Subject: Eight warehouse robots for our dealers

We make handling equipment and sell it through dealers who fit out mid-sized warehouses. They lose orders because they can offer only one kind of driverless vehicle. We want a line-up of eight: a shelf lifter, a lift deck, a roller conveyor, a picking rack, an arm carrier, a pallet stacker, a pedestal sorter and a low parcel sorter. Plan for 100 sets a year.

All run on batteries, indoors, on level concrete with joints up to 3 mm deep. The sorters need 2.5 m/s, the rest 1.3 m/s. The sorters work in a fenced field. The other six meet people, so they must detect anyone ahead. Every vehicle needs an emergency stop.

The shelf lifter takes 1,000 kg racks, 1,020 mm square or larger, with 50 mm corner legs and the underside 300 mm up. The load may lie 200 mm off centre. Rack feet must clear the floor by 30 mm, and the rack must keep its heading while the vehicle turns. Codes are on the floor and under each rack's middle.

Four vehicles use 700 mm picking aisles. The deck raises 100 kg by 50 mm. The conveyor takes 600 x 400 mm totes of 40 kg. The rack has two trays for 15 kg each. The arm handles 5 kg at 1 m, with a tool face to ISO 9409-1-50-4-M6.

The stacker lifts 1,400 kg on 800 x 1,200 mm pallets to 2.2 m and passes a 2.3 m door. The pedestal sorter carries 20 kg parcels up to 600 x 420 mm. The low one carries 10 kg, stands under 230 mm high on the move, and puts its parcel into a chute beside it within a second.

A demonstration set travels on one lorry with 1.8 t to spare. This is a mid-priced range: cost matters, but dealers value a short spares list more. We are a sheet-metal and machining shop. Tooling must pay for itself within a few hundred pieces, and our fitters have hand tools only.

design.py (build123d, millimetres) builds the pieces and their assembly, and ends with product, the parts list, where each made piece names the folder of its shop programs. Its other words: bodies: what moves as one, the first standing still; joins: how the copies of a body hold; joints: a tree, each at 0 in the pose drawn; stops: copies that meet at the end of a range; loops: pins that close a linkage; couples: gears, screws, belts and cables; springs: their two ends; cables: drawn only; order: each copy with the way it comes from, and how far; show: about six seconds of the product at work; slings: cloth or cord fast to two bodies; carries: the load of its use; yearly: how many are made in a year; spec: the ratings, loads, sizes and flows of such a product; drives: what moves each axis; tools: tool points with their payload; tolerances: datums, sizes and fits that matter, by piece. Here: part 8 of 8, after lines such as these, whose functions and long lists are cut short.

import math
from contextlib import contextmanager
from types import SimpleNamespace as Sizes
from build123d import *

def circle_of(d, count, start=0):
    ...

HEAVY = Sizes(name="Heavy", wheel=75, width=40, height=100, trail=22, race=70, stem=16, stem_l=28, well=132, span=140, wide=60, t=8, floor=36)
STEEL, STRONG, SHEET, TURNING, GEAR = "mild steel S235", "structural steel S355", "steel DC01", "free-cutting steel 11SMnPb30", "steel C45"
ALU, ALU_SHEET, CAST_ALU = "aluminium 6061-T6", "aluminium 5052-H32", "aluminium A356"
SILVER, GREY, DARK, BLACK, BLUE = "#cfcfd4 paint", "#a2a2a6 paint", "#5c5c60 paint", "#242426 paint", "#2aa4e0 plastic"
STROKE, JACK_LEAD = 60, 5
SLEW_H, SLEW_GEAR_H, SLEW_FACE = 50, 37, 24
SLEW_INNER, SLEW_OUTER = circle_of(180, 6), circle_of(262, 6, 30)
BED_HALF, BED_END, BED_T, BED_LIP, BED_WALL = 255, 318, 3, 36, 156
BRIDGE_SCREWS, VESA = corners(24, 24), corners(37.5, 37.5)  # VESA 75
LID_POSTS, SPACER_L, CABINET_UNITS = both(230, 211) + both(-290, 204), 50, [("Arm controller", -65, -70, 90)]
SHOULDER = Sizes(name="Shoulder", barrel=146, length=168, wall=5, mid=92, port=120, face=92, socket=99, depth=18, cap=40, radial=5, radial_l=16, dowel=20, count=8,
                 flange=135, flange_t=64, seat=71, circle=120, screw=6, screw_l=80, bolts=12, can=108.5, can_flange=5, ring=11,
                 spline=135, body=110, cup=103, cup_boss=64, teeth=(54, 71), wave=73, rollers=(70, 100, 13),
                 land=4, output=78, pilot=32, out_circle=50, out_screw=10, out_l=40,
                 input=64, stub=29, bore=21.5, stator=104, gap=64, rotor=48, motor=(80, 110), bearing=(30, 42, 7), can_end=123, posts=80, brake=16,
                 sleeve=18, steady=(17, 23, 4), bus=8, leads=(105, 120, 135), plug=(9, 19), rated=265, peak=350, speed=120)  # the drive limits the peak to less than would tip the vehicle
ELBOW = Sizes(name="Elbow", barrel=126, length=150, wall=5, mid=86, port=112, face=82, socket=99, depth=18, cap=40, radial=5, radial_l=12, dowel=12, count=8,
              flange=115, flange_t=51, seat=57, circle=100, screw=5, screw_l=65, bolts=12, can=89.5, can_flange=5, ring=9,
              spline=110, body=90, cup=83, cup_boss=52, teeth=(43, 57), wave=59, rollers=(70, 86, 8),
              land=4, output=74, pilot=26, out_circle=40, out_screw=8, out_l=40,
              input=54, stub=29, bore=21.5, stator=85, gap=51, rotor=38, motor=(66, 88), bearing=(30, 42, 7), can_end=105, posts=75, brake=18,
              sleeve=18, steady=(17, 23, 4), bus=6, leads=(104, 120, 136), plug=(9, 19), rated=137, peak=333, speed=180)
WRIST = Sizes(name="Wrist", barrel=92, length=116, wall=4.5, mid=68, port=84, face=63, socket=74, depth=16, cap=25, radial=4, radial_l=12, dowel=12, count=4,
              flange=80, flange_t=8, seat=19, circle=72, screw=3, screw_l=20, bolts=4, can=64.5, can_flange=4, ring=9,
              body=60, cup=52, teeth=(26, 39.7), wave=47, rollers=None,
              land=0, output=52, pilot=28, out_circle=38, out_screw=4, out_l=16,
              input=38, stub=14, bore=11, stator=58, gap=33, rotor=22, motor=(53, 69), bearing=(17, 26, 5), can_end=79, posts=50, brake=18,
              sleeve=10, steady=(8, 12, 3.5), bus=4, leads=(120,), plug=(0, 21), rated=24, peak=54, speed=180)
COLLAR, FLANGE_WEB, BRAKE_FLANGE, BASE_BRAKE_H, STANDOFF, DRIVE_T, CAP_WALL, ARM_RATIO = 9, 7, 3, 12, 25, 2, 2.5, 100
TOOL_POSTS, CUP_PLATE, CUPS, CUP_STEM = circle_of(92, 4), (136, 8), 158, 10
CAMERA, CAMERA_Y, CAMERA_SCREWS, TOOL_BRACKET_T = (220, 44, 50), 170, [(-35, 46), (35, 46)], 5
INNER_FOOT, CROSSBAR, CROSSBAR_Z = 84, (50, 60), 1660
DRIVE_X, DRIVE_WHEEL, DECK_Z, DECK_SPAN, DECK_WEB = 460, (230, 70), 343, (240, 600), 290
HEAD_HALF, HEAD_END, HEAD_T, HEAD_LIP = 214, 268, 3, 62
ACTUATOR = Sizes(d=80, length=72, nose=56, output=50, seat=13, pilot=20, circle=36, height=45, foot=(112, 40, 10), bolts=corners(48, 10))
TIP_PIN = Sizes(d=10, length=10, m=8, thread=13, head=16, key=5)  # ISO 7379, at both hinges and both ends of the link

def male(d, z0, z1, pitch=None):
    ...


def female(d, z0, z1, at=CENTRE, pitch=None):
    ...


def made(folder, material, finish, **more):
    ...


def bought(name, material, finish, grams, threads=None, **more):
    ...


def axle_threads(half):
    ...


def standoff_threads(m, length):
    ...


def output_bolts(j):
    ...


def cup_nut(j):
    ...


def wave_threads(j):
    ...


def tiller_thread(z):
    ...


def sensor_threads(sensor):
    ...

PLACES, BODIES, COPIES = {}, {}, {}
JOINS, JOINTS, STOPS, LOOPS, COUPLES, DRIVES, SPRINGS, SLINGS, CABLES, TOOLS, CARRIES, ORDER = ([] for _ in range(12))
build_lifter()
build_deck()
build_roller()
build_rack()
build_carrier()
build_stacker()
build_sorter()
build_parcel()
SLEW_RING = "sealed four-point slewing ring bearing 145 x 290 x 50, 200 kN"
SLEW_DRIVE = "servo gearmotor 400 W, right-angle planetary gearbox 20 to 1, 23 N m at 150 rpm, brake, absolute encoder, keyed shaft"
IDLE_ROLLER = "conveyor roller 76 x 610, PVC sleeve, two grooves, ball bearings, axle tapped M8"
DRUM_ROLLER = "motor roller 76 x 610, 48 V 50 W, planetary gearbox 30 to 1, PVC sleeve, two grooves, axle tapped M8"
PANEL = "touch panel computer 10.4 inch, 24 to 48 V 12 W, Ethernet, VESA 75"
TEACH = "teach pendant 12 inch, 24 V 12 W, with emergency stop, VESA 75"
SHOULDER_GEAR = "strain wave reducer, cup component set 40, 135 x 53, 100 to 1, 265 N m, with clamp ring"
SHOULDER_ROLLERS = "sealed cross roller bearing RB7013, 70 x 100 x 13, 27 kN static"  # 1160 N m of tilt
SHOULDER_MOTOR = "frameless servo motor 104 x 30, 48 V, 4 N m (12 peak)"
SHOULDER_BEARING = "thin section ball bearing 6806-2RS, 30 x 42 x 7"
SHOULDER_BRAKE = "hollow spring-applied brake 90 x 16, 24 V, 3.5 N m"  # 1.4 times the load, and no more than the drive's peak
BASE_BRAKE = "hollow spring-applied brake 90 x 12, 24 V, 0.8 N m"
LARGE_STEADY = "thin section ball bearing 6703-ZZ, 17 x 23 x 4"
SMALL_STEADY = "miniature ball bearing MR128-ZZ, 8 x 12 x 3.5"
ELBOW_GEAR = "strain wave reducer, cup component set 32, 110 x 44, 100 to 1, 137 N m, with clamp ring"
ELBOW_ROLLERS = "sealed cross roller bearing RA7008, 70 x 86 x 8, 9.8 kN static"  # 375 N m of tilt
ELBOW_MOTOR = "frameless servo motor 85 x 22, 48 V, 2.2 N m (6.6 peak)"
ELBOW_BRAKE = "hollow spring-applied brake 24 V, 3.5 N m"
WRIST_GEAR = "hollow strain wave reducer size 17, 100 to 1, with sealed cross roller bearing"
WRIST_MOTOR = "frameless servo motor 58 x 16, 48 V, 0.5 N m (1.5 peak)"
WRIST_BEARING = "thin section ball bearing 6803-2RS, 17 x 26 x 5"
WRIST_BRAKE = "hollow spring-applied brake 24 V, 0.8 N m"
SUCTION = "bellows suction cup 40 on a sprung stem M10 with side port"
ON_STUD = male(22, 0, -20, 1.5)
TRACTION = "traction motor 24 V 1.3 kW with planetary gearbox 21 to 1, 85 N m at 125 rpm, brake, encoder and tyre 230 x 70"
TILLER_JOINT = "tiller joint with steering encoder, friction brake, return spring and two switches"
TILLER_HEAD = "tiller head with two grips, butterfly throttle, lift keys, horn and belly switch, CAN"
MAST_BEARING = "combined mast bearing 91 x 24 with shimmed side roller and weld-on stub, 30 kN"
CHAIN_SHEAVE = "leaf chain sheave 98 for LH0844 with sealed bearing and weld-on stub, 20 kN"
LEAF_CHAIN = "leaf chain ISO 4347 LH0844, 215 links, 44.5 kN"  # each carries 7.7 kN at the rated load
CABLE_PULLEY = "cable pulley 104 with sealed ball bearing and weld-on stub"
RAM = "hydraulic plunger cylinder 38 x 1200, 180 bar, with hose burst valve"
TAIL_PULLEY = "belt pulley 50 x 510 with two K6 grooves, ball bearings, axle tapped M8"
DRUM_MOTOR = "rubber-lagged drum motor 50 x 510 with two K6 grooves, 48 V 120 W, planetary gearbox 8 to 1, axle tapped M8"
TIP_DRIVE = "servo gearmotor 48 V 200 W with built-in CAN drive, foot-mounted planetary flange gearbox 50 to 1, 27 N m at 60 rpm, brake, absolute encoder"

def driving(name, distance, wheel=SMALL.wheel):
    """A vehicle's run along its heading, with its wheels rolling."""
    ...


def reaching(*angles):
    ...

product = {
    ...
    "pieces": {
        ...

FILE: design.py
        "Slewing ring inner": bought(SLEW_RING, "bearing steel", "grey steel", 7000, female(8, 0, 20, SLEW_INNER)),
        "Slewing ring outer": bought(SLEW_RING, "bearing steel", "grey steel", 9000, female(8, SLEW_H - 20, SLEW_H, SLEW_OUTER)),
        "Ring gear": made("ring_gear", GEAR, "bright steel"),
        "Slewing pinion": made("slewing_pinion", GEAR, "bright steel"),
        "Slewing motor": bought(SLEW_DRIVE, "aluminium", "black anodised aluminium", 3800),
        "Slewing motor shaft": bought(SLEW_DRIVE, "steel", "bright steel", 200),
        "Lifter floor": made("lifter_floor", STEEL, BLACK),
        "Lifter web": made("lifter_web", STEEL, BLACK),
        "Lifter rail": made("lifter_rail", STEEL, BLACK),
        "Limit switch post": made("limit_switch_post", STEEL, BLACK),
        "Lifter lift plate": made("lifter_lift_plate", STRONG, BLACK),
        "Turntable": made("turntable", ALU, "#38383a paint"),
        "Turntable pad": made("turntable_pad", "rubber NBR", "#2a2a2c rubber"),
        "Turntable bezel": made("turntable_bezel", ALU, "black anodised aluminium"),
        "Lifter shell": made("lifter_shell", "ABS", SILVER, inside="black plastic"),
        "Lifter front panel": made("lifter_front_panel", "ABS", "#1e1e20 plastic"),
        "Lifter rear panel": made("lifter_rear_panel", "ABS", "#1e1e20 plastic"),
        "Corner light left": made("corner_light_left", "acrylic", BLUE),
        "Corner light right": made("corner_light_right", "acrylic", BLUE),
        "Lifter bumper": bought("pressure-sensitive safety edge 12 x 6, 870 long, normally closed, self-adhesive, with two plugs", "rubber", "black rubber", 90),
        "Lifter side cover": made("lifter_side_cover", "acrylic", SILVER),
        "Radio": bought("WLAN client 2.4 and 5 GHz with two antennas, USB, self-adhesive", "ABS", "black plastic", 25),
        "Compact floor": made("compact_floor", STEEL, BLACK),
        "Compact post": made("compact_post", ALU, "black anodised aluminium"),
        "Compact skirt": made("compact_skirt", "ABS", SILVER, inside="black plastic"),
        "Left flank cover": made("left_flank_cover", "acrylic", SILVER),
        "Right flank cover": made("right_flank_cover", "acrylic", SILVER),
        "Compact nose": made("compact_nose", "ABS", "#2e2e30 plastic"),
        "Tail cover": made("tail_cover", "ABS", "#2e2e30 plastic"),
        "Hem strip": bought("rubbing strip 10 x 4, self-adhesive, off the roll", "rubber", "#5c5c60 rubber", 100),
        "Light strip": made("light_strip", "acrylic", BLUE),
        "Compact band": made("compact_band", "ABS", SILVER),
        "Compact top plate": made("compact_top_plate", STEEL, SILVER),
        "Module socket": bought("keyed hybrid panel connector M25 with plug, 60 V 30 A, data and stop loop", "brass", "nickel", 110, male(25, 0, -10, 1.5)),
        "Deck foot": made("deck_foot", STEEL, BLACK),
        "Deck switch post": made("deck_switch_post", STEEL, BLACK),
        "Deck lift plate": made("deck_lift_plate", ALU, "aluminium"),
        "Deck spacer": made("deck_spacer", ALU, "aluminium"),
        "Deck plate": made("deck_plate", ALU, SILVER),
        "Bellows": bought("lift table bellows, five pleats, coated polyester cloth with hook-and-loop flanges", "fabric", "#1c1c1e rubber", 700, flexible=True),
        "Housing foot": made("housing_foot", STEEL, SILVER),
        "Housing wall": made("housing_wall", SHEET, SILVER),
        "Roller bed": made("roller_bed", SHEET, SILVER),
        "Roller axle": bought(IDLE_ROLLER, "steel", "zinc steel", 750, axle_threads(BED_END)),
        "Motor roller axle": bought(DRUM_ROLLER, "steel", "zinc steel", 2300, axle_threads(BED_END)),
        "Roller tube": bought(IDLE_ROLLER, "steel", "#3c3c3e plastic", 1900),
        "Motor roller tube": bought(DRUM_ROLLER, "steel", "#3c3c3e plastic", 1900),
        "Round belt": bought("welded polyurethane round belt 5 x 345", "rubber", "#3c3c3e rubber", 8),
        "Roller controller": bought("motor roller controller 48 V 3 A (8 A peak), CAN, two sensor inputs", "PC", "#30343a plastic", 150),
        "Light sensor": bought("diffuse photoelectric sensor M12 x 1, 24 V, 200 mm", "brass", "nickel", 25, male(12, 0, -32, 1)),
        "Guide cover": made("guide_cover", "ABS", SILVER),
        "Rack foot": made("rack_foot", ALU, SILVER),
        "Rack upright": made("rack_upright", "aluminium 6063-T6", SILVER),
        "Rack brace": made("rack_brace", ALU, SILVER),
        "Brace trim": made("brace_trim", "rubber EPDM", "#222224 rubber"),
        "Ladder rail": made("ladder_rail", ALU, SILVER),
        "Tray band": made("tray_band", ALU_SHEET, SILVER),
        "Tray plate": made("tray_plate", ALU_SHEET, SILVER),
        "Tray liner": made("tray_liner", "ABS", "#242426 plastic"),
        "Ticket plate": made("ticket_plate", "acrylic", "#eeeeee plastic"),
        "Bridge half": made("bridge_half", "PA12", "#2c2c2e plastic"),
        "Forming screw": bought("thread-forming screw for plastics 5 x 16", "steel", "blackened steel", 3, male(5, 0, -16, -2.24)),
        "Screen bracket": made("screen_bracket", SHEET, BLACK),
        "Touch screen": bought(PANEL, "ABS", "#2c2c2e plastic", 1100, female(4, 0, 9, VESA)),
        "Touch screen glass": bought(PANEL, "glass", "#d6d6d6 plastic", 80),
        "Cabinet foot": made("cabinet_foot", STEEL, DARK),
        "Front plinth": made("front_plinth", SHEET, DARK),
        "Rear plinth": made("rear_plinth", SHEET, DARK),
        "Cabinet front": made("cabinet_front", SHEET, SILVER),
        "Cabinet rear": made("cabinet_rear", SHEET, SILVER),
        "Cabinet top plate": made("cabinet_top_plate", STEEL, GREY),
        "Cabinet lid": made("cabinet_lid", "ABS", GREY),
        "Cabinet hatch": made("cabinet_hatch", STEEL, GREY),
        "Spacer": bought("hexagon standoff M5 x 50, male-female", "steel", "zinc steel", 32, standoff_threads(5, SPACER_L)),
        "Short standoff": bought("hexagon standoff M3 x 25, male-female", "steel", "zinc steel", 5, standoff_threads(3, STANDOFF)),
        "Long standoff": bought("hexagon standoff M3 x 40, male-female", "steel", "zinc steel", 8, standoff_threads(3, SHOULDER.cap)),
        "Arm controller": bought("six-axis robot controller 48 V 1500 W with fan, safety inputs and brake resistor", "steel", "#3a3f48 paint", 6000),
        "Arm battery": bought("lithium iron phosphate battery 48 V 72 Ah with DC charger, protection and 50 A fuse", "steel", "#1e2a3a paint", 35000),
        "Pendant": bought(TEACH, "ABS", BLUE, 1100, female(4, 0, 10, VESA)),
        "Pendant front": bought(TEACH, "ABS", "#e4e4e6 plastic", 400),
        "Pendant glass": bought(TEACH, "glass", "#565e60 plastic", 125),
        "Pendant stop": bought(TEACH, "PA6", "#d81e28 plastic", 20),
        "Shoulder housing": made("shoulder_housing", CAST_ALU, GREY),
        "Shoulder flange": made("shoulder_flange", ALU, "aluminium"),
        "Shoulder motor can": made("shoulder_motor_can", ALU, "aluminium"),
        "Shoulder rotor shaft": made("shoulder_rotor_shaft", TURNING, "bright steel"),
        "Shoulder sleeve": made("shoulder_sleeve", ALU, "aluminium"),
        "Shoulder sleeve bearing outer ring": bought(LARGE_STEADY, "bearing steel", "bright steel", 2),
        "Shoulder sleeve bearing inner ring": bought(LARGE_STEADY, "bearing steel", "bright steel", 2),
        "Shoulder end cap": made("shoulder_cap", "ABS", "#a2a2a6 plastic"),
        "Shoulder cap": made("shoulder_cap", "ABS", BLUE),
        "Shoulder circular spline": bought(SHOULDER_GEAR, "steel", "grey steel", 760),
        "Shoulder flexspline": bought(SHOULDER_GEAR, "steel", "bright steel", 400, female(SHOULDER.out_screw, *cup_nut(SHOULDER), output_bolts(SHOULDER))),
        "Shoulder wave generator": bought(SHOULDER_GEAR, "steel", "bright steel", 680, wave_threads(SHOULDER)),
        "Shoulder bearing cap": made("shoulder_bearing_cap", ALU, "aluminium"),
        "Shoulder gear case": made("shoulder_gear_case", ALU, "aluminium"),
        "Shoulder output hub": made("shoulder_output_hub", ALU, "aluminium"),
        "Shoulder output bearing outer ring": bought(SHOULDER_ROLLERS, "bearing steel", "bright steel", 190),
        "Shoulder output bearing inner ring": bought(SHOULDER_ROLLERS, "bearing steel", "bright steel", 160),
        "Shoulder stator": bought(SHOULDER_MOTOR, "steel", "copper", 760),
        "Shoulder rotor": bought(SHOULDER_MOTOR, "steel", "nickel", 280),
        "Shoulder bearing outer ring": bought(SHOULDER_BEARING, "bearing steel", "bright steel", 24),
        "Shoulder bearing inner ring": bought(SHOULDER_BEARING, "bearing steel", "bright steel", 11),
        "Shoulder brake": bought(SHOULDER_BRAKE, "steel", "blackened steel", 390),
        "Shoulder brake disc": bought(SHOULDER_BRAKE, "steel", "grey steel", 110),
        "Base brake": bought(BASE_BRAKE, "steel", "blackened steel", 280),
        "Base brake disc": bought(BASE_BRAKE, "steel", "grey steel", 110),
        "Shoulder encoder ring": bought("magnetic encoder ring, bore 29, 17 bit", "steel", "#5a4630 plastic", 20),
        "Shoulder output encoder": bought("absolute magnetic encoder ring on a hub, bore 17, 19 bit", "steel", "#5a4630 plastic", 16),
        "Shoulder drive": bought("ring-shaped servo drive 48 V 25 A (50 A peak) with two encoder heads and brake output", "FR4", "#1f5c34 plastic", 60),
        "Shoulder seal": bought("felt face seal 146 x 1", "felt", "#303030 rubber", 0.5),
        "Elbow housing": made("elbow_housing", CAST_ALU, GREY),
        "Elbow motor can": made("elbow_motor_can", ALU, "aluminium"),
        "Elbow rotor shaft": made("elbow_rotor_shaft", TURNING, "bright steel"),
        "Elbow sleeve": made("elbow_sleeve", ALU, "aluminium"),
        "Elbow cap": made("elbow_cap", "ABS", BLUE),
        "Elbow circular spline": bought(ELBOW_GEAR, "steel", "grey steel", 410),
        "Elbow flexspline": bought(ELBOW_GEAR, "steel", "bright steel", 220, female(ELBOW.out_screw, *cup_nut(ELBOW), output_bolts(ELBOW))),
        "Elbow wave generator": bought(ELBOW_GEAR, "steel", "bright steel", 350, wave_threads(ELBOW)),
        "Elbow bearing cap": made("elbow_bearing_cap", ALU, "aluminium"),
        "Elbow gear case": made("elbow_gear_case", ALU, "aluminium"),
        "Elbow output hub": made("elbow_output_hub", ALU, "aluminium"),
        "Elbow output bearing outer ring": bought(ELBOW_ROLLERS, "bearing steel", "bright steel", 55),
        "Elbow output bearing inner ring": bought(ELBOW_ROLLERS, "bearing steel", "bright steel", 45),
        "Elbow stator": bought(ELBOW_MOTOR, "steel", "copper", 360),
        "Elbow rotor": bought(ELBOW_MOTOR, "steel", "nickel", 130),
        "Elbow brake": bought(ELBOW_BRAKE, "steel", "blackened steel", 380),
        "Elbow brake disc": bought(ELBOW_BRAKE, "steel", "grey steel", 90),
        "Elbow drive": bought("ring-shaped servo drive 48 V 15 A (45 A peak) with two encoder heads and brake output", "FR4", "#1f5c34 plastic", 35),
        "Elbow seal": bought("felt face seal 126 x 1", "felt", "#303030 rubber", 0.5),
        "Wrist housing": made("wrist_housing", CAST_ALU, GREY),
        "Wrist flange": made("wrist_flange", ALU, "aluminium"),
        "Wrist motor can": made("wrist_motor_can", ALU, "aluminium"),
        "Wrist rotor shaft": made("wrist_rotor_shaft", TURNING, "bright steel"),
        "Wrist sleeve": made("wrist_sleeve", ALU, "aluminium"),
        "Wrist sleeve bearing outer ring": bought(SMALL_STEADY, "bearing steel", "bright steel", 1),
        "Wrist sleeve bearing inner ring": bought(SMALL_STEADY, "bearing steel", "bright steel", 1),
        "Wrist cap": made("wrist_cap", "ABS", BLUE),
        "Wrist circular spline": bought(WRIST_GEAR, "steel", "grey steel", 350),
        "Wrist flexspline": bought(WRIST_GEAR, "steel", "bright steel", 280, female(WRIST.out_screw, 0, 11, output_bolts(WRIST))),
        "Wrist wave generator": bought(WRIST_GEAR, "steel", "bright steel", 200, wave_threads(WRIST)),
        "Wrist stator": bought(WRIST_MOTOR, "steel", "copper", 170),
        "Wrist rotor": bought(WRIST_MOTOR, "steel", "nickel", 55),
        "Wrist bearing outer ring": bought(WRIST_BEARING, "bearing steel", "bright steel", 7),
        "Wrist bearing inner ring": bought(WRIST_BEARING, "bearing steel", "bright steel", 4),
        "Wrist brake": bought(WRIST_BRAKE, "steel", "blackened steel", 140),
        "Wrist brake disc": bought(WRIST_BRAKE, "steel", "grey steel", 40),
        "Wrist encoder ring": bought("magnetic encoder ring, bore 16, 17 bit", "steel", "#5a4630 plastic", 9),
        "Wrist output encoder": bought("absolute magnetic encoder ring on a hub, bore 8, 19 bit", "steel", "#5a4630 plastic", 9),
        "Wrist drive": bought("ring-shaped servo drive 48 V 4 A (12 A peak) with two encoder heads and brake output", "FR4", "#1f5c34 plastic", 17),
        "Wrist seal": bought("felt face seal 92 x 1", "felt", "#303030 rubber", 0.5),
        "Blank cap": made("blank_cap", "ABS", BLUE),
        "Arm foot": made("arm_foot", ALU, GREY),
        "Arm tube": made("arm_tube", ALU, GREY),
        "Elbow flange": made("elbow_flange", ALU, GREY),
        "Forearm cone": made("forearm_cone", ALU, GREY),
        "Tool flange": made("tool_flange", ALU, "aluminium"),
        "Tool bracket": made("tool_bracket", ALU_SHEET, BLACK),
        "Tool spigot": made("tool_spigot", ALU, "aluminium"),
        "Tool interface": bought("tool I/O module with DC converter 48 V to 24 V 40 W, two switched outputs, one input and an Ethernet port", "aluminium", "black anodised aluminium", 110),
        "Depth camera": bought("stereo depth camera 24 V 6 W", "aluminium", "#2c2c2e paint", 480, [{**thread, "from": [x, 0, z], "to": [x, 8, z]} for x, z in CAMERA_SCREWS for thread in female(4, 0, 8)]),
        "Cup plate": made("cup_plate", ALU, "aluminium"),
        "Suction cup stem": bought(SUCTION, "brass", "nickel", 45, male(CUP_STEM, 0, -22)),
        "Suction cup": bought(SUCTION, "rubber", "black rubber", 12),
        "Vacuum pump": bought("diaphragm vacuum pump 24 V 12 W with vacuum switch, release valve and five ports with check valves", "aluminium", "black anodised aluminium", 190, female(CUP_STEM, 0, 16)),
        "Stacker floor": made("stacker_floor", STEEL, BLACK),
        "Side plate": made("side_plate", STEEL, BLACK),
        "Side cover": made("side_cover", ALU_SHEET, SILVER),
        "Side rib": made("side_rib", ALU_SHEET, SILVER),
        "Bulkhead": made("bulkhead", STEEL, BLACK),
        "Cross tube": made("cross_tube", STRONG, BLACK),
        "Strut tube": made("strut_tube", STRONG, BLACK),
        "Strut bush": bought("flanged sintered bush 40 x 50 x 50, flange 60 x 4", "sintered bronze", "bronze", 260),
        "Strut plunger": made("strut_plunger", TURNING, "bright steel"),
        "Strut spring": made("strut_spring", "spring steel", "blackened steel"),
        "Strut bolt": bought("shoulder screw 10 x 80, M8, 12.9", "alloy steel", "blackened steel", 64, male(8, 0, -13)),
        "Battery post": made("battery_post", STEEL, BLACK),
        "Cable duct": made("cable_duct", STEEL, BLACK),
        "Deck web": made("deck_web", STEEL, BLACK),
        "Drive deck": made("drive_deck", STRONG, BLACK),
        "Apron wall": made("apron_wall", STEEL, SILVER),
        "Apron top": made("apron_top", STEEL, SILVER),
        "Step wall": made("step_wall", STEEL, SILVER),
        "Step top": made("step_top", STEEL, SILVER),
        "Safety edge": bought("pressure-sensitive safety edge 36 x 18, self-adhesive, with plug", "rubber", "black rubber", 750),
        "Scanner roof": made("scanner_roof", STEEL, SILVER),
        "Scanner guard": made("scanner_guard", SHEET, SILVER),
        "Hood": made("hood", "ABS", "#38383a plastic"),
        "Hood screw": bought("flat-head shoulder screw 8 x 3.3, M6 x 8", "steel", "blackened steel", 11, male(6, 0, -8)),
        "Charging inlet": bought("charging inlet 24 V 60 A in an oval bezel, stud M22", "PA6", "#19191b plastic", 160, ON_STUD),
        "Stacker battery": bought("traction battery 24 V 210 Ah with monitor and CAN", "steel", "#1e2a3a paint", 150000),
        "Traction controller": bought("traction and pump controller 24 V, 2 x 150 A, CAN, brake and valve outputs", "aluminium", "black anodised aluminium", 1700),
        "Traction contactors": bought("power distribution unit with paired DC contactors 24 V 300 A, charge contact and three fused outlets, 24 V coils", "PBT", "#303030 plastic", 1700),
        "Traction fuse": bought("bolt-down fuse 250 A 80 V in covered holder", "PBT", "black plastic", 160),
        "Safety controller": bought("safety controller 18 to 32 V with sensor supplies, eight safe inputs, relay output, CAN and Ethernet switch", "PC", "#d8b400 plastic", 350),
        "Height encoder": bought("absolute two-channel draw-wire encoder 3 m, 24 V, CANopen Safety", "aluminium", "black anodised aluminium", 800),
        "Sensor hub": bought("sensor distribution box 24 V, three ports", "PBT", "black plastic", 90),
        "Power pack": bought("hydraulic power pack 24 V 2.2 kW, 180 bar, 7.6 l/min, with 4.5 l tank, relief valve and proportional lowering valve 24 V 1.2 A", "steel", "#30343a paint", 15000),
        "Traction unit": bought(TRACTION, "cast iron", "#30343a paint", 14000),
        "Traction wheel": bought(TRACTION, "cast iron", "#2c2c2c plastic", 9000),
        "Tiller post": bought(TILLER_JOINT, "aluminium", SILVER, 2600),
        "Tiller swivel": bought(TILLER_JOINT, "aluminium", BLACK, 1200),
        "Tiller knuckle": bought(TILLER_JOINT, "aluminium", BLACK, 600, tiller_thread(30)),
        "Tiller arm": made("tiller_arm", STEEL, SILVER),
        "Tiller head shell": bought(TILLER_HEAD, "PA6", "#cfcfd4 plastic", 750, tiller_thread(-30)),
        "Tiller grips": bought(TILLER_HEAD, "PA6", "#38383a plastic", 1100),
        "Tiller cowl": made("tiller_cowl", "PA12", SILVER),
        "Leg bar": made("leg_bar", STRONG, BLACK),
        "Leg top flange": made("leg_top_flange", STRONG, BLACK),
        "Leg bottom flange": made("leg_bottom_flange", STRONG, BLACK),
        "Load roller axle": made("load_roller_axle", GEAR, "bright steel"),
        "Load roller": bought("polyurethane load roller 76 x 84 with two ball bearings, bore 20, 1000 kg", "steel", "#2c2c2c plastic", 1400),
        "Outer channel": made("outer_channel", STRONG, BLACK),
        "Inner channel": made("inner_channel", STRONG, BLACK),
        "Mast stay": made("mast_stay", STEEL, BLACK),
        "Mast tie": made("mast_tie", STEEL, BLACK),
        "Crossbar": made("crossbar", STRONG, BLACK),
        "Anchor block": made("anchor_block", STRONG, BLACK),
        "Chain anchor": bought("leaf chain anchor bolt M12 with pin and lock nut, 54 kN", "alloy steel", "zinc steel", 120, male(12, 0, -22)),
        "Leaf chain fixed end": bought(LEAF_CHAIN, "alloy steel", "blackened steel", 55),
        "Leaf chain moving end": bought(LEAF_CHAIN, "alloy steel", "blackened steel", 55),
        "Cylinder ring": made("cylinder_ring", STEEL, BLACK),
        "Lug": made("lug", STEEL, BLACK),
        "Mast roller stub": bought(MAST_BEARING, "steel", "grey steel", 450),
        "Mast roller": bought(MAST_BEARING, "bearing steel", "grey steel", 860),
        "Sheave stub": bought(CHAIN_SHEAVE, "steel", "blackened steel", 390),
        "Sheave": bought(CHAIN_SHEAVE, "steel", "blackened steel", 1150),
        "Cable pulley stub": bought(CABLE_PULLEY, "steel", "blackened steel", 70),
        "Cable pulley": bought(CABLE_PULLEY, "PA6", "black plastic", 190),
        "Pulley bracket": made("pulley_bracket", STEEL, BLACK),
        "Lift cylinder": bought(RAM, "steel", BLACK, 9000, female(8, HEAVY.floor, HEAVY.floor + 16)),
        "Lift plunger": bought(RAM, "steel", "chrome", 14200, female(12, CROSSBAR_Z - 24, CROSSBAR_Z)),
        "Carriage plate": made("carriage_plate", STRONG, BLACK),
        "Carriage cheek": made("carriage_cheek", STRONG, BLACK),
        "Wire arm": made("wire_arm", STEEL, BLACK),
        "Fork": made("fork", STRONG, BLACK),
        "Heel bar": made("heel_bar", STRONG, BLACK),
        "Sensor tab": made("sensor_tab", STEEL, BLACK),
        "Box cradle": made("box_cradle", STEEL, SILVER),
        "Box side": made("box_side", SHEET, SILVER),
        "Box door": made("box_door", ALU_SHEET, "#38383a paint"),
        "Signal bar": made("signal_bar", "acrylic", "#6cd4e4 plastic"),
        "Door pull": bought("self-adhesive door pull 100 x 22", "aluminium", "aluminium", 25),
        "Stacker screen glass": bought(PANEL, "glass", "#2f6fd0 plastic", 80),
        "Beacon": bought("flashing beacon with sounder 24 V 3 W, stud M22", "PC", "#e02430 plastic", 150, ON_STUD),
        "Sensor head": made("sensor_head", "ABS", "#2a2a2c plastic"),
        "Sensor bench": made("sensor_bench", STEEL, BLACK),
        "Lidar stand": made("lidar_stand", STEEL, BLACK),
        "Camera plate": made("camera_plate", STEEL, BLACK),
        "Navigation lidar": bought("navigation lidar 360 degrees, 24 V 8 W, four M4 and two pins", "aluminium", "#38383a paint", 450, sensor_threads("Navigation lidar")),
        "Pallet camera": bought("time-of-flight camera on a tilted foot, 24 V 10 W, four M4 and two pins", "aluminium", "#58585c paint", 1100, sensor_threads("Pallet camera")),
        "Obstacle camera": bought("depth camera in a tilted hood, 24 V 4 W, Ethernet, four M4 and two pins", "aluminium", "#242426 paint", 600, sensor_threads("Obstacle camera")),
        "Sorter floor": made("sorter_floor", STEEL, BLACK),
        "Light castor nut": {"bought": "ISO4032 M10"},
        "Sorter post": made("sorter_post", ALU, "aluminium"),
        "Sorter shelf": made("sorter_shelf", ALU, "aluminium"),
        "Range sensor": bought("infrared range sensor 24 V, 2 m, bus plugs, self-adhesive", "PC", "black plastic", 5),
        "Round shell": made("round_shell", "ABS", SILVER),
        "Rubbing band": made("rubbing_band", "ABS", "#8a8a8e plastic"),
        "Light ring": made("light_ring", "acrylic", BLUE),
        "Column foot": made("column_foot", ALU, SILVER),
        "Column": made("column", ALU, SILVER),
        "Column fin": made("column_fin", ALU, SILVER),
        "Conveyor pan": made("conveyor_pan", ALU_SHEET, SILVER),
        "Controller pad": made("controller_pad", ALU, SILVER),
        "Pan block": made("pan_block", ALU, SILVER),
        "Slider bed": made("slider_bed", ALU_SHEET, "aluminium"),
        "Wear plate": made("wear_plate", "acetal (POM)", "white plastic"),
        "Take-up block": made("take_up_block", ALU, "aluminium"),
        "Take-up lug": made("take_up_lug", ALU, SILVER),
        "Belt guard": made("belt_guard", "acetal (POM)", "black plastic"),
        "Pulley axle": bought(TAIL_PULLEY, "steel", "zinc steel", 630, axle_threads(HEAD_END)),
        "Drum motor axle": bought(DRUM_MOTOR, "steel", "zinc steel", 1700, axle_threads(HEAD_END)),
        "Pulley tube": bought(TAIL_PULLEY, "steel", "zinc steel", 1050),
        "Drum motor tube": bought(DRUM_MOTOR, "steel", "zinc steel", 1050),
        "Conveyor belt": bought("endless fabric-backed conveyor belt 504 x 905, 2 thick, with two K6 guides", "rubber", "#58585a rubber", 1100),
        "Head cover": made("head_cover", "ABS", SILVER),
        "Parcel shell": made("parcel_shell", "ABS", SILVER),
        "Parcel front panel": made("parcel_front_panel", "ABS", "#76767a plastic"),
        "Parcel rear panel": made("parcel_rear_panel", "ABS", "#76767a plastic"),
        "Parcel side cover": made("parcel_side_cover", "acrylic", "#eeeeee plastic"),
        "Parcel light": made("parcel_light", "acrylic", BLUE),
        "Parcel lid": made("parcel_lid", ALU, SILVER),
        "Parcel deck": made("parcel_deck", ALU, "aluminium"),
        "Lid cradle": made("lid_cradle", STEEL, BLACK),
        "Hinge block": made("hinge_block", ALU, "aluminium"),
        "Link lug": made("link_lug", STEEL, BLACK),
        "Tipping link": made("tipping_link", STEEL, "zinc steel"),
        "Tipping crank": made("tipping_crank", STEEL, "zinc steel"),
        "Tipping actuator": bought(TIP_DRIVE, "aluminium", "black anodised aluminium", 1200),
        "Tipping actuator flange": bought(TIP_DRIVE, "steel", "bright steel", 200, female(5, ACTUATOR.seat - 9, ACTUATOR.seat, circle_of(ACTUATOR.circle, 4, 45))),
        "Tipping pin": bought("shoulder screw 10 x 10, M8, ISO 7379, 12.9", "alloy steel", "blackened steel", 20, male(TIP_PIN.m, 0, -TIP_PIN.thread)),
        "Tipping bush": bought("flanged sintered bush 10 x 16 x 8, flange 22 x 3", "sintered bronze", "bronze", 10),
        "Button screw M3x8": {"bought": "ISO7380 M3x8"},
        "Button screw M4x10": {"bought": "ISO7380 M4x10"},
        "Button screw M4x12": {"bought": "ISO7380 M4x12"},
        "Button screw M5x8": {"bought": "ISO7380 M5x8"},
        "Button screw M5x12": {"bought": "ISO7380 M5x12"},
        "Button screw M5x16": {"bought": "ISO7380 M5x16"},
        "Button screw M6x16": {"bought": "ISO7380 M6x16"},
        "Button screw M8x16": {"bought": "ISO7380 M8x16"},
        "Cap screw M3x20": {"bought": "ISO4762 M3x20"},
        "Cap screw M4x16": {"bought": "ISO4762 M4x16"},
        "Cap screw M5x10": {"bought": "ISO4762 M5x10"},
        "Cap screw M5x20": {"bought": "ISO4762 M5x20"},
        "Cap screw M5x65": {"bought": "ISO4762 M5x65"},
        "Cap screw M6x16": {"bought": "ISO4762 M6x16"},
        "Cap screw M6x55": {"bought": "ISO4762 M6x55"},
        "Cap screw M6x80": {"bought": "ISO4762 M6x80"},
        "Cap screw M8x25": {"bought": "ISO4762 M8x25"},
        "Cap screw M8x40": {"bought": "ISO4762 M8x40"},
        "Cap screw M8x60": {"bought": "ISO4762 M8x60"},
        "Cap screw M10x40": {"bought": "ISO4762 M10x40"},
        "Cap screw M12x80": {"bought": "ISO4762 M12x80"},
        "Sunk screw M3x10": {"bought": "ISO10642 M3x10"},
        "Sunk screw M5x80": {"bought": "ISO10642 M5x80"},
        "Sunk screw M8x20": {"bought": "ISO10642 M8x20"},
        "Dowel 6x12": {"bought": "ISO2338 6x12"},
        "Dowel 6x20": {"bought": "ISO2338 6x20"},
    },
    "bodies": BODIES,
    "joins": JOINS,  # screws that clamp metal go in with medium thread lock; those through ABS have a nylon patch
    "joints": JOINTS,
    "stops": STOPS,
    "loops": LOOPS,
    "couples": COUPLES,
    "drives": DRIVES,

    "springs": SPRINGS,
    "slings": SLINGS,
    "tools": TOOLS,
    # Rails, alike in every vehicle: battery, main fuse, contactor pair, drives. The charging shoe or inlet feeds the contactors' charge contact (red) and their minus bar (black).
    #   lifter 51.2 V 39 Ah, 45 A (110 A peak); compact bases 48 V 24 Ah, 10 A and 20 A for the module; sorters 48 V 12 Ah, 12 A
    #   stacker 24 V 210 Ah, 70 A driving and 130 A lifting: fuse 250 A, contactors 300 A, leads 50 mm2; phases and pump 25 mm2
    #   arm 48 V 72 Ah, 30 A, fuse 50 A: its own battery, charged from the module socket, so encoders and vacuum stay on through every stop
    #   logic 24 V 5 A: from an outlet ahead of the contactors through the converter to the interface board, which feeds computer, scanner, lights and switches
    #   each outlet of the contactor unit has a fuse for its cable: a servo drive 25 A (15 A in the sorters), the module 20 A, the sorter's head 5 A, the tipping actuator 7.5 A,
    #   the converter 5 A (10 A in the stacker), the stacker's safety controller 3 A
    # Drivers: each orange hybrid cable carries a motor's phases, brake and encoder; the traction motor has three single phases and a grey lead.
    #   phases: the lifter's wheels (18 A) and the stacker's steering 2.5 mm2, the turntable 1.5 mm2, the lifter's jacks (6.5 A) 0.75 mm2,
    #   the small wheels and the deck's jack 0.5 mm2
    #   wheel, jack, turntable and steering motors: two-axis servo drives, 20 A (50 A peak) an axis, with brake outputs, looped on CAN (purple)
    #   the parcel sorter's tipping actuator, 5 A: its built-in drive, which also works its brake and encoder, on a contactor outlet (red) and the end of the CAN loop
    #   conveyors and their sensors: roller controller; the stacker's traction motor, brake and pump: traction controller, 2 x 150 A
    #   the lowering valve's coil, 1.2 A: that controller's proportional output, by a grey two-core lead; without current the valve is shut
    #   arm: the controller's 48 V bus is looped through the hollow joints; each ring drive has leads to its brake and its stator (in base, shoulder
    #   and elbow a 2.5 mm2 core for each phase), and reads the motor's ring under it and the output's ring over it.
    #   The bus ends in the tool interface, which makes 24 V and switches pump, release valve and camera
    #   scanners, cameras, lidar, screens and radio: the computer's ports (green); proximity switches, buttons and lights: the board's plugs (grey)
    #   the stacker's two scanners, safety edge, height encoder and fork sensors: its safety controller, which feeds them and sends their data up the right trunk
    # Stop loop (yellow): the two safe outputs of the scanner (in the stacker, of the safety controller) feed two channels through stop buttons and bumpers
    #   to the board's relays, whose contacts lie in series with the contactor coils,
    #   so each cuts the drives, and the brakes close. It runs on through the module socket to the rack's buttons, and to the arm's pendant and
    #   safe torque off; above the socket the arm's loop shares the data cable
    "cables": CABLES,
    "order": ORDER,
    "carries": CARRIES,
    "tolerances": {"together": [["Jack case", "Jack lid"], ["Cabinet top plate", "Arm foot"], ["Large rocker", "Castor block"], ["Sensor bench", "Box side"]]},  # their dowel holes are finished through both pieces, and they stay a pair
    "show": [
        {"move": {"lifter lift": STROKE, "deck lift": STROKE, "stacker mast": 700, "roller conveyor": 720, "sorter conveyor": 1080, "parcel crank": 180,
                  **reaching(50, -35, 30, 25, -40, 0)}, "seconds": 2},
        {"move": {"lifter turntable": 180, "roller conveyor": 0, "sorter conveyor": 0, "parcel crank": 360, "stacker steering": -45, "stacker tiller swivel": 45, "stacker tiller": 35,
                  **reaching(-60, -10, 10, 0, 0, 90)}, "seconds": 1.5},
        {"move": {"stacker mast": 100, "stacker steering": 0, "stacker tiller swivel": 0, "stacker tiller": 0, **reaching(0, 0, 0, 0, 0, 0)}, "seconds": 1.2},
        {"move": {**driving("deck", 400), **driving("roller", 400), **driving("rack", 400), **driving("carrier", 400), **driving("sorter", 220), **driving("parcel", 220),
                  "stacker travel": 400, "stacker wheel": round(math.degrees(800 / DRIVE_WHEEL[0]))}, "seconds": 1.5},
    ],
    "spec": {"grams": 1400000},
}
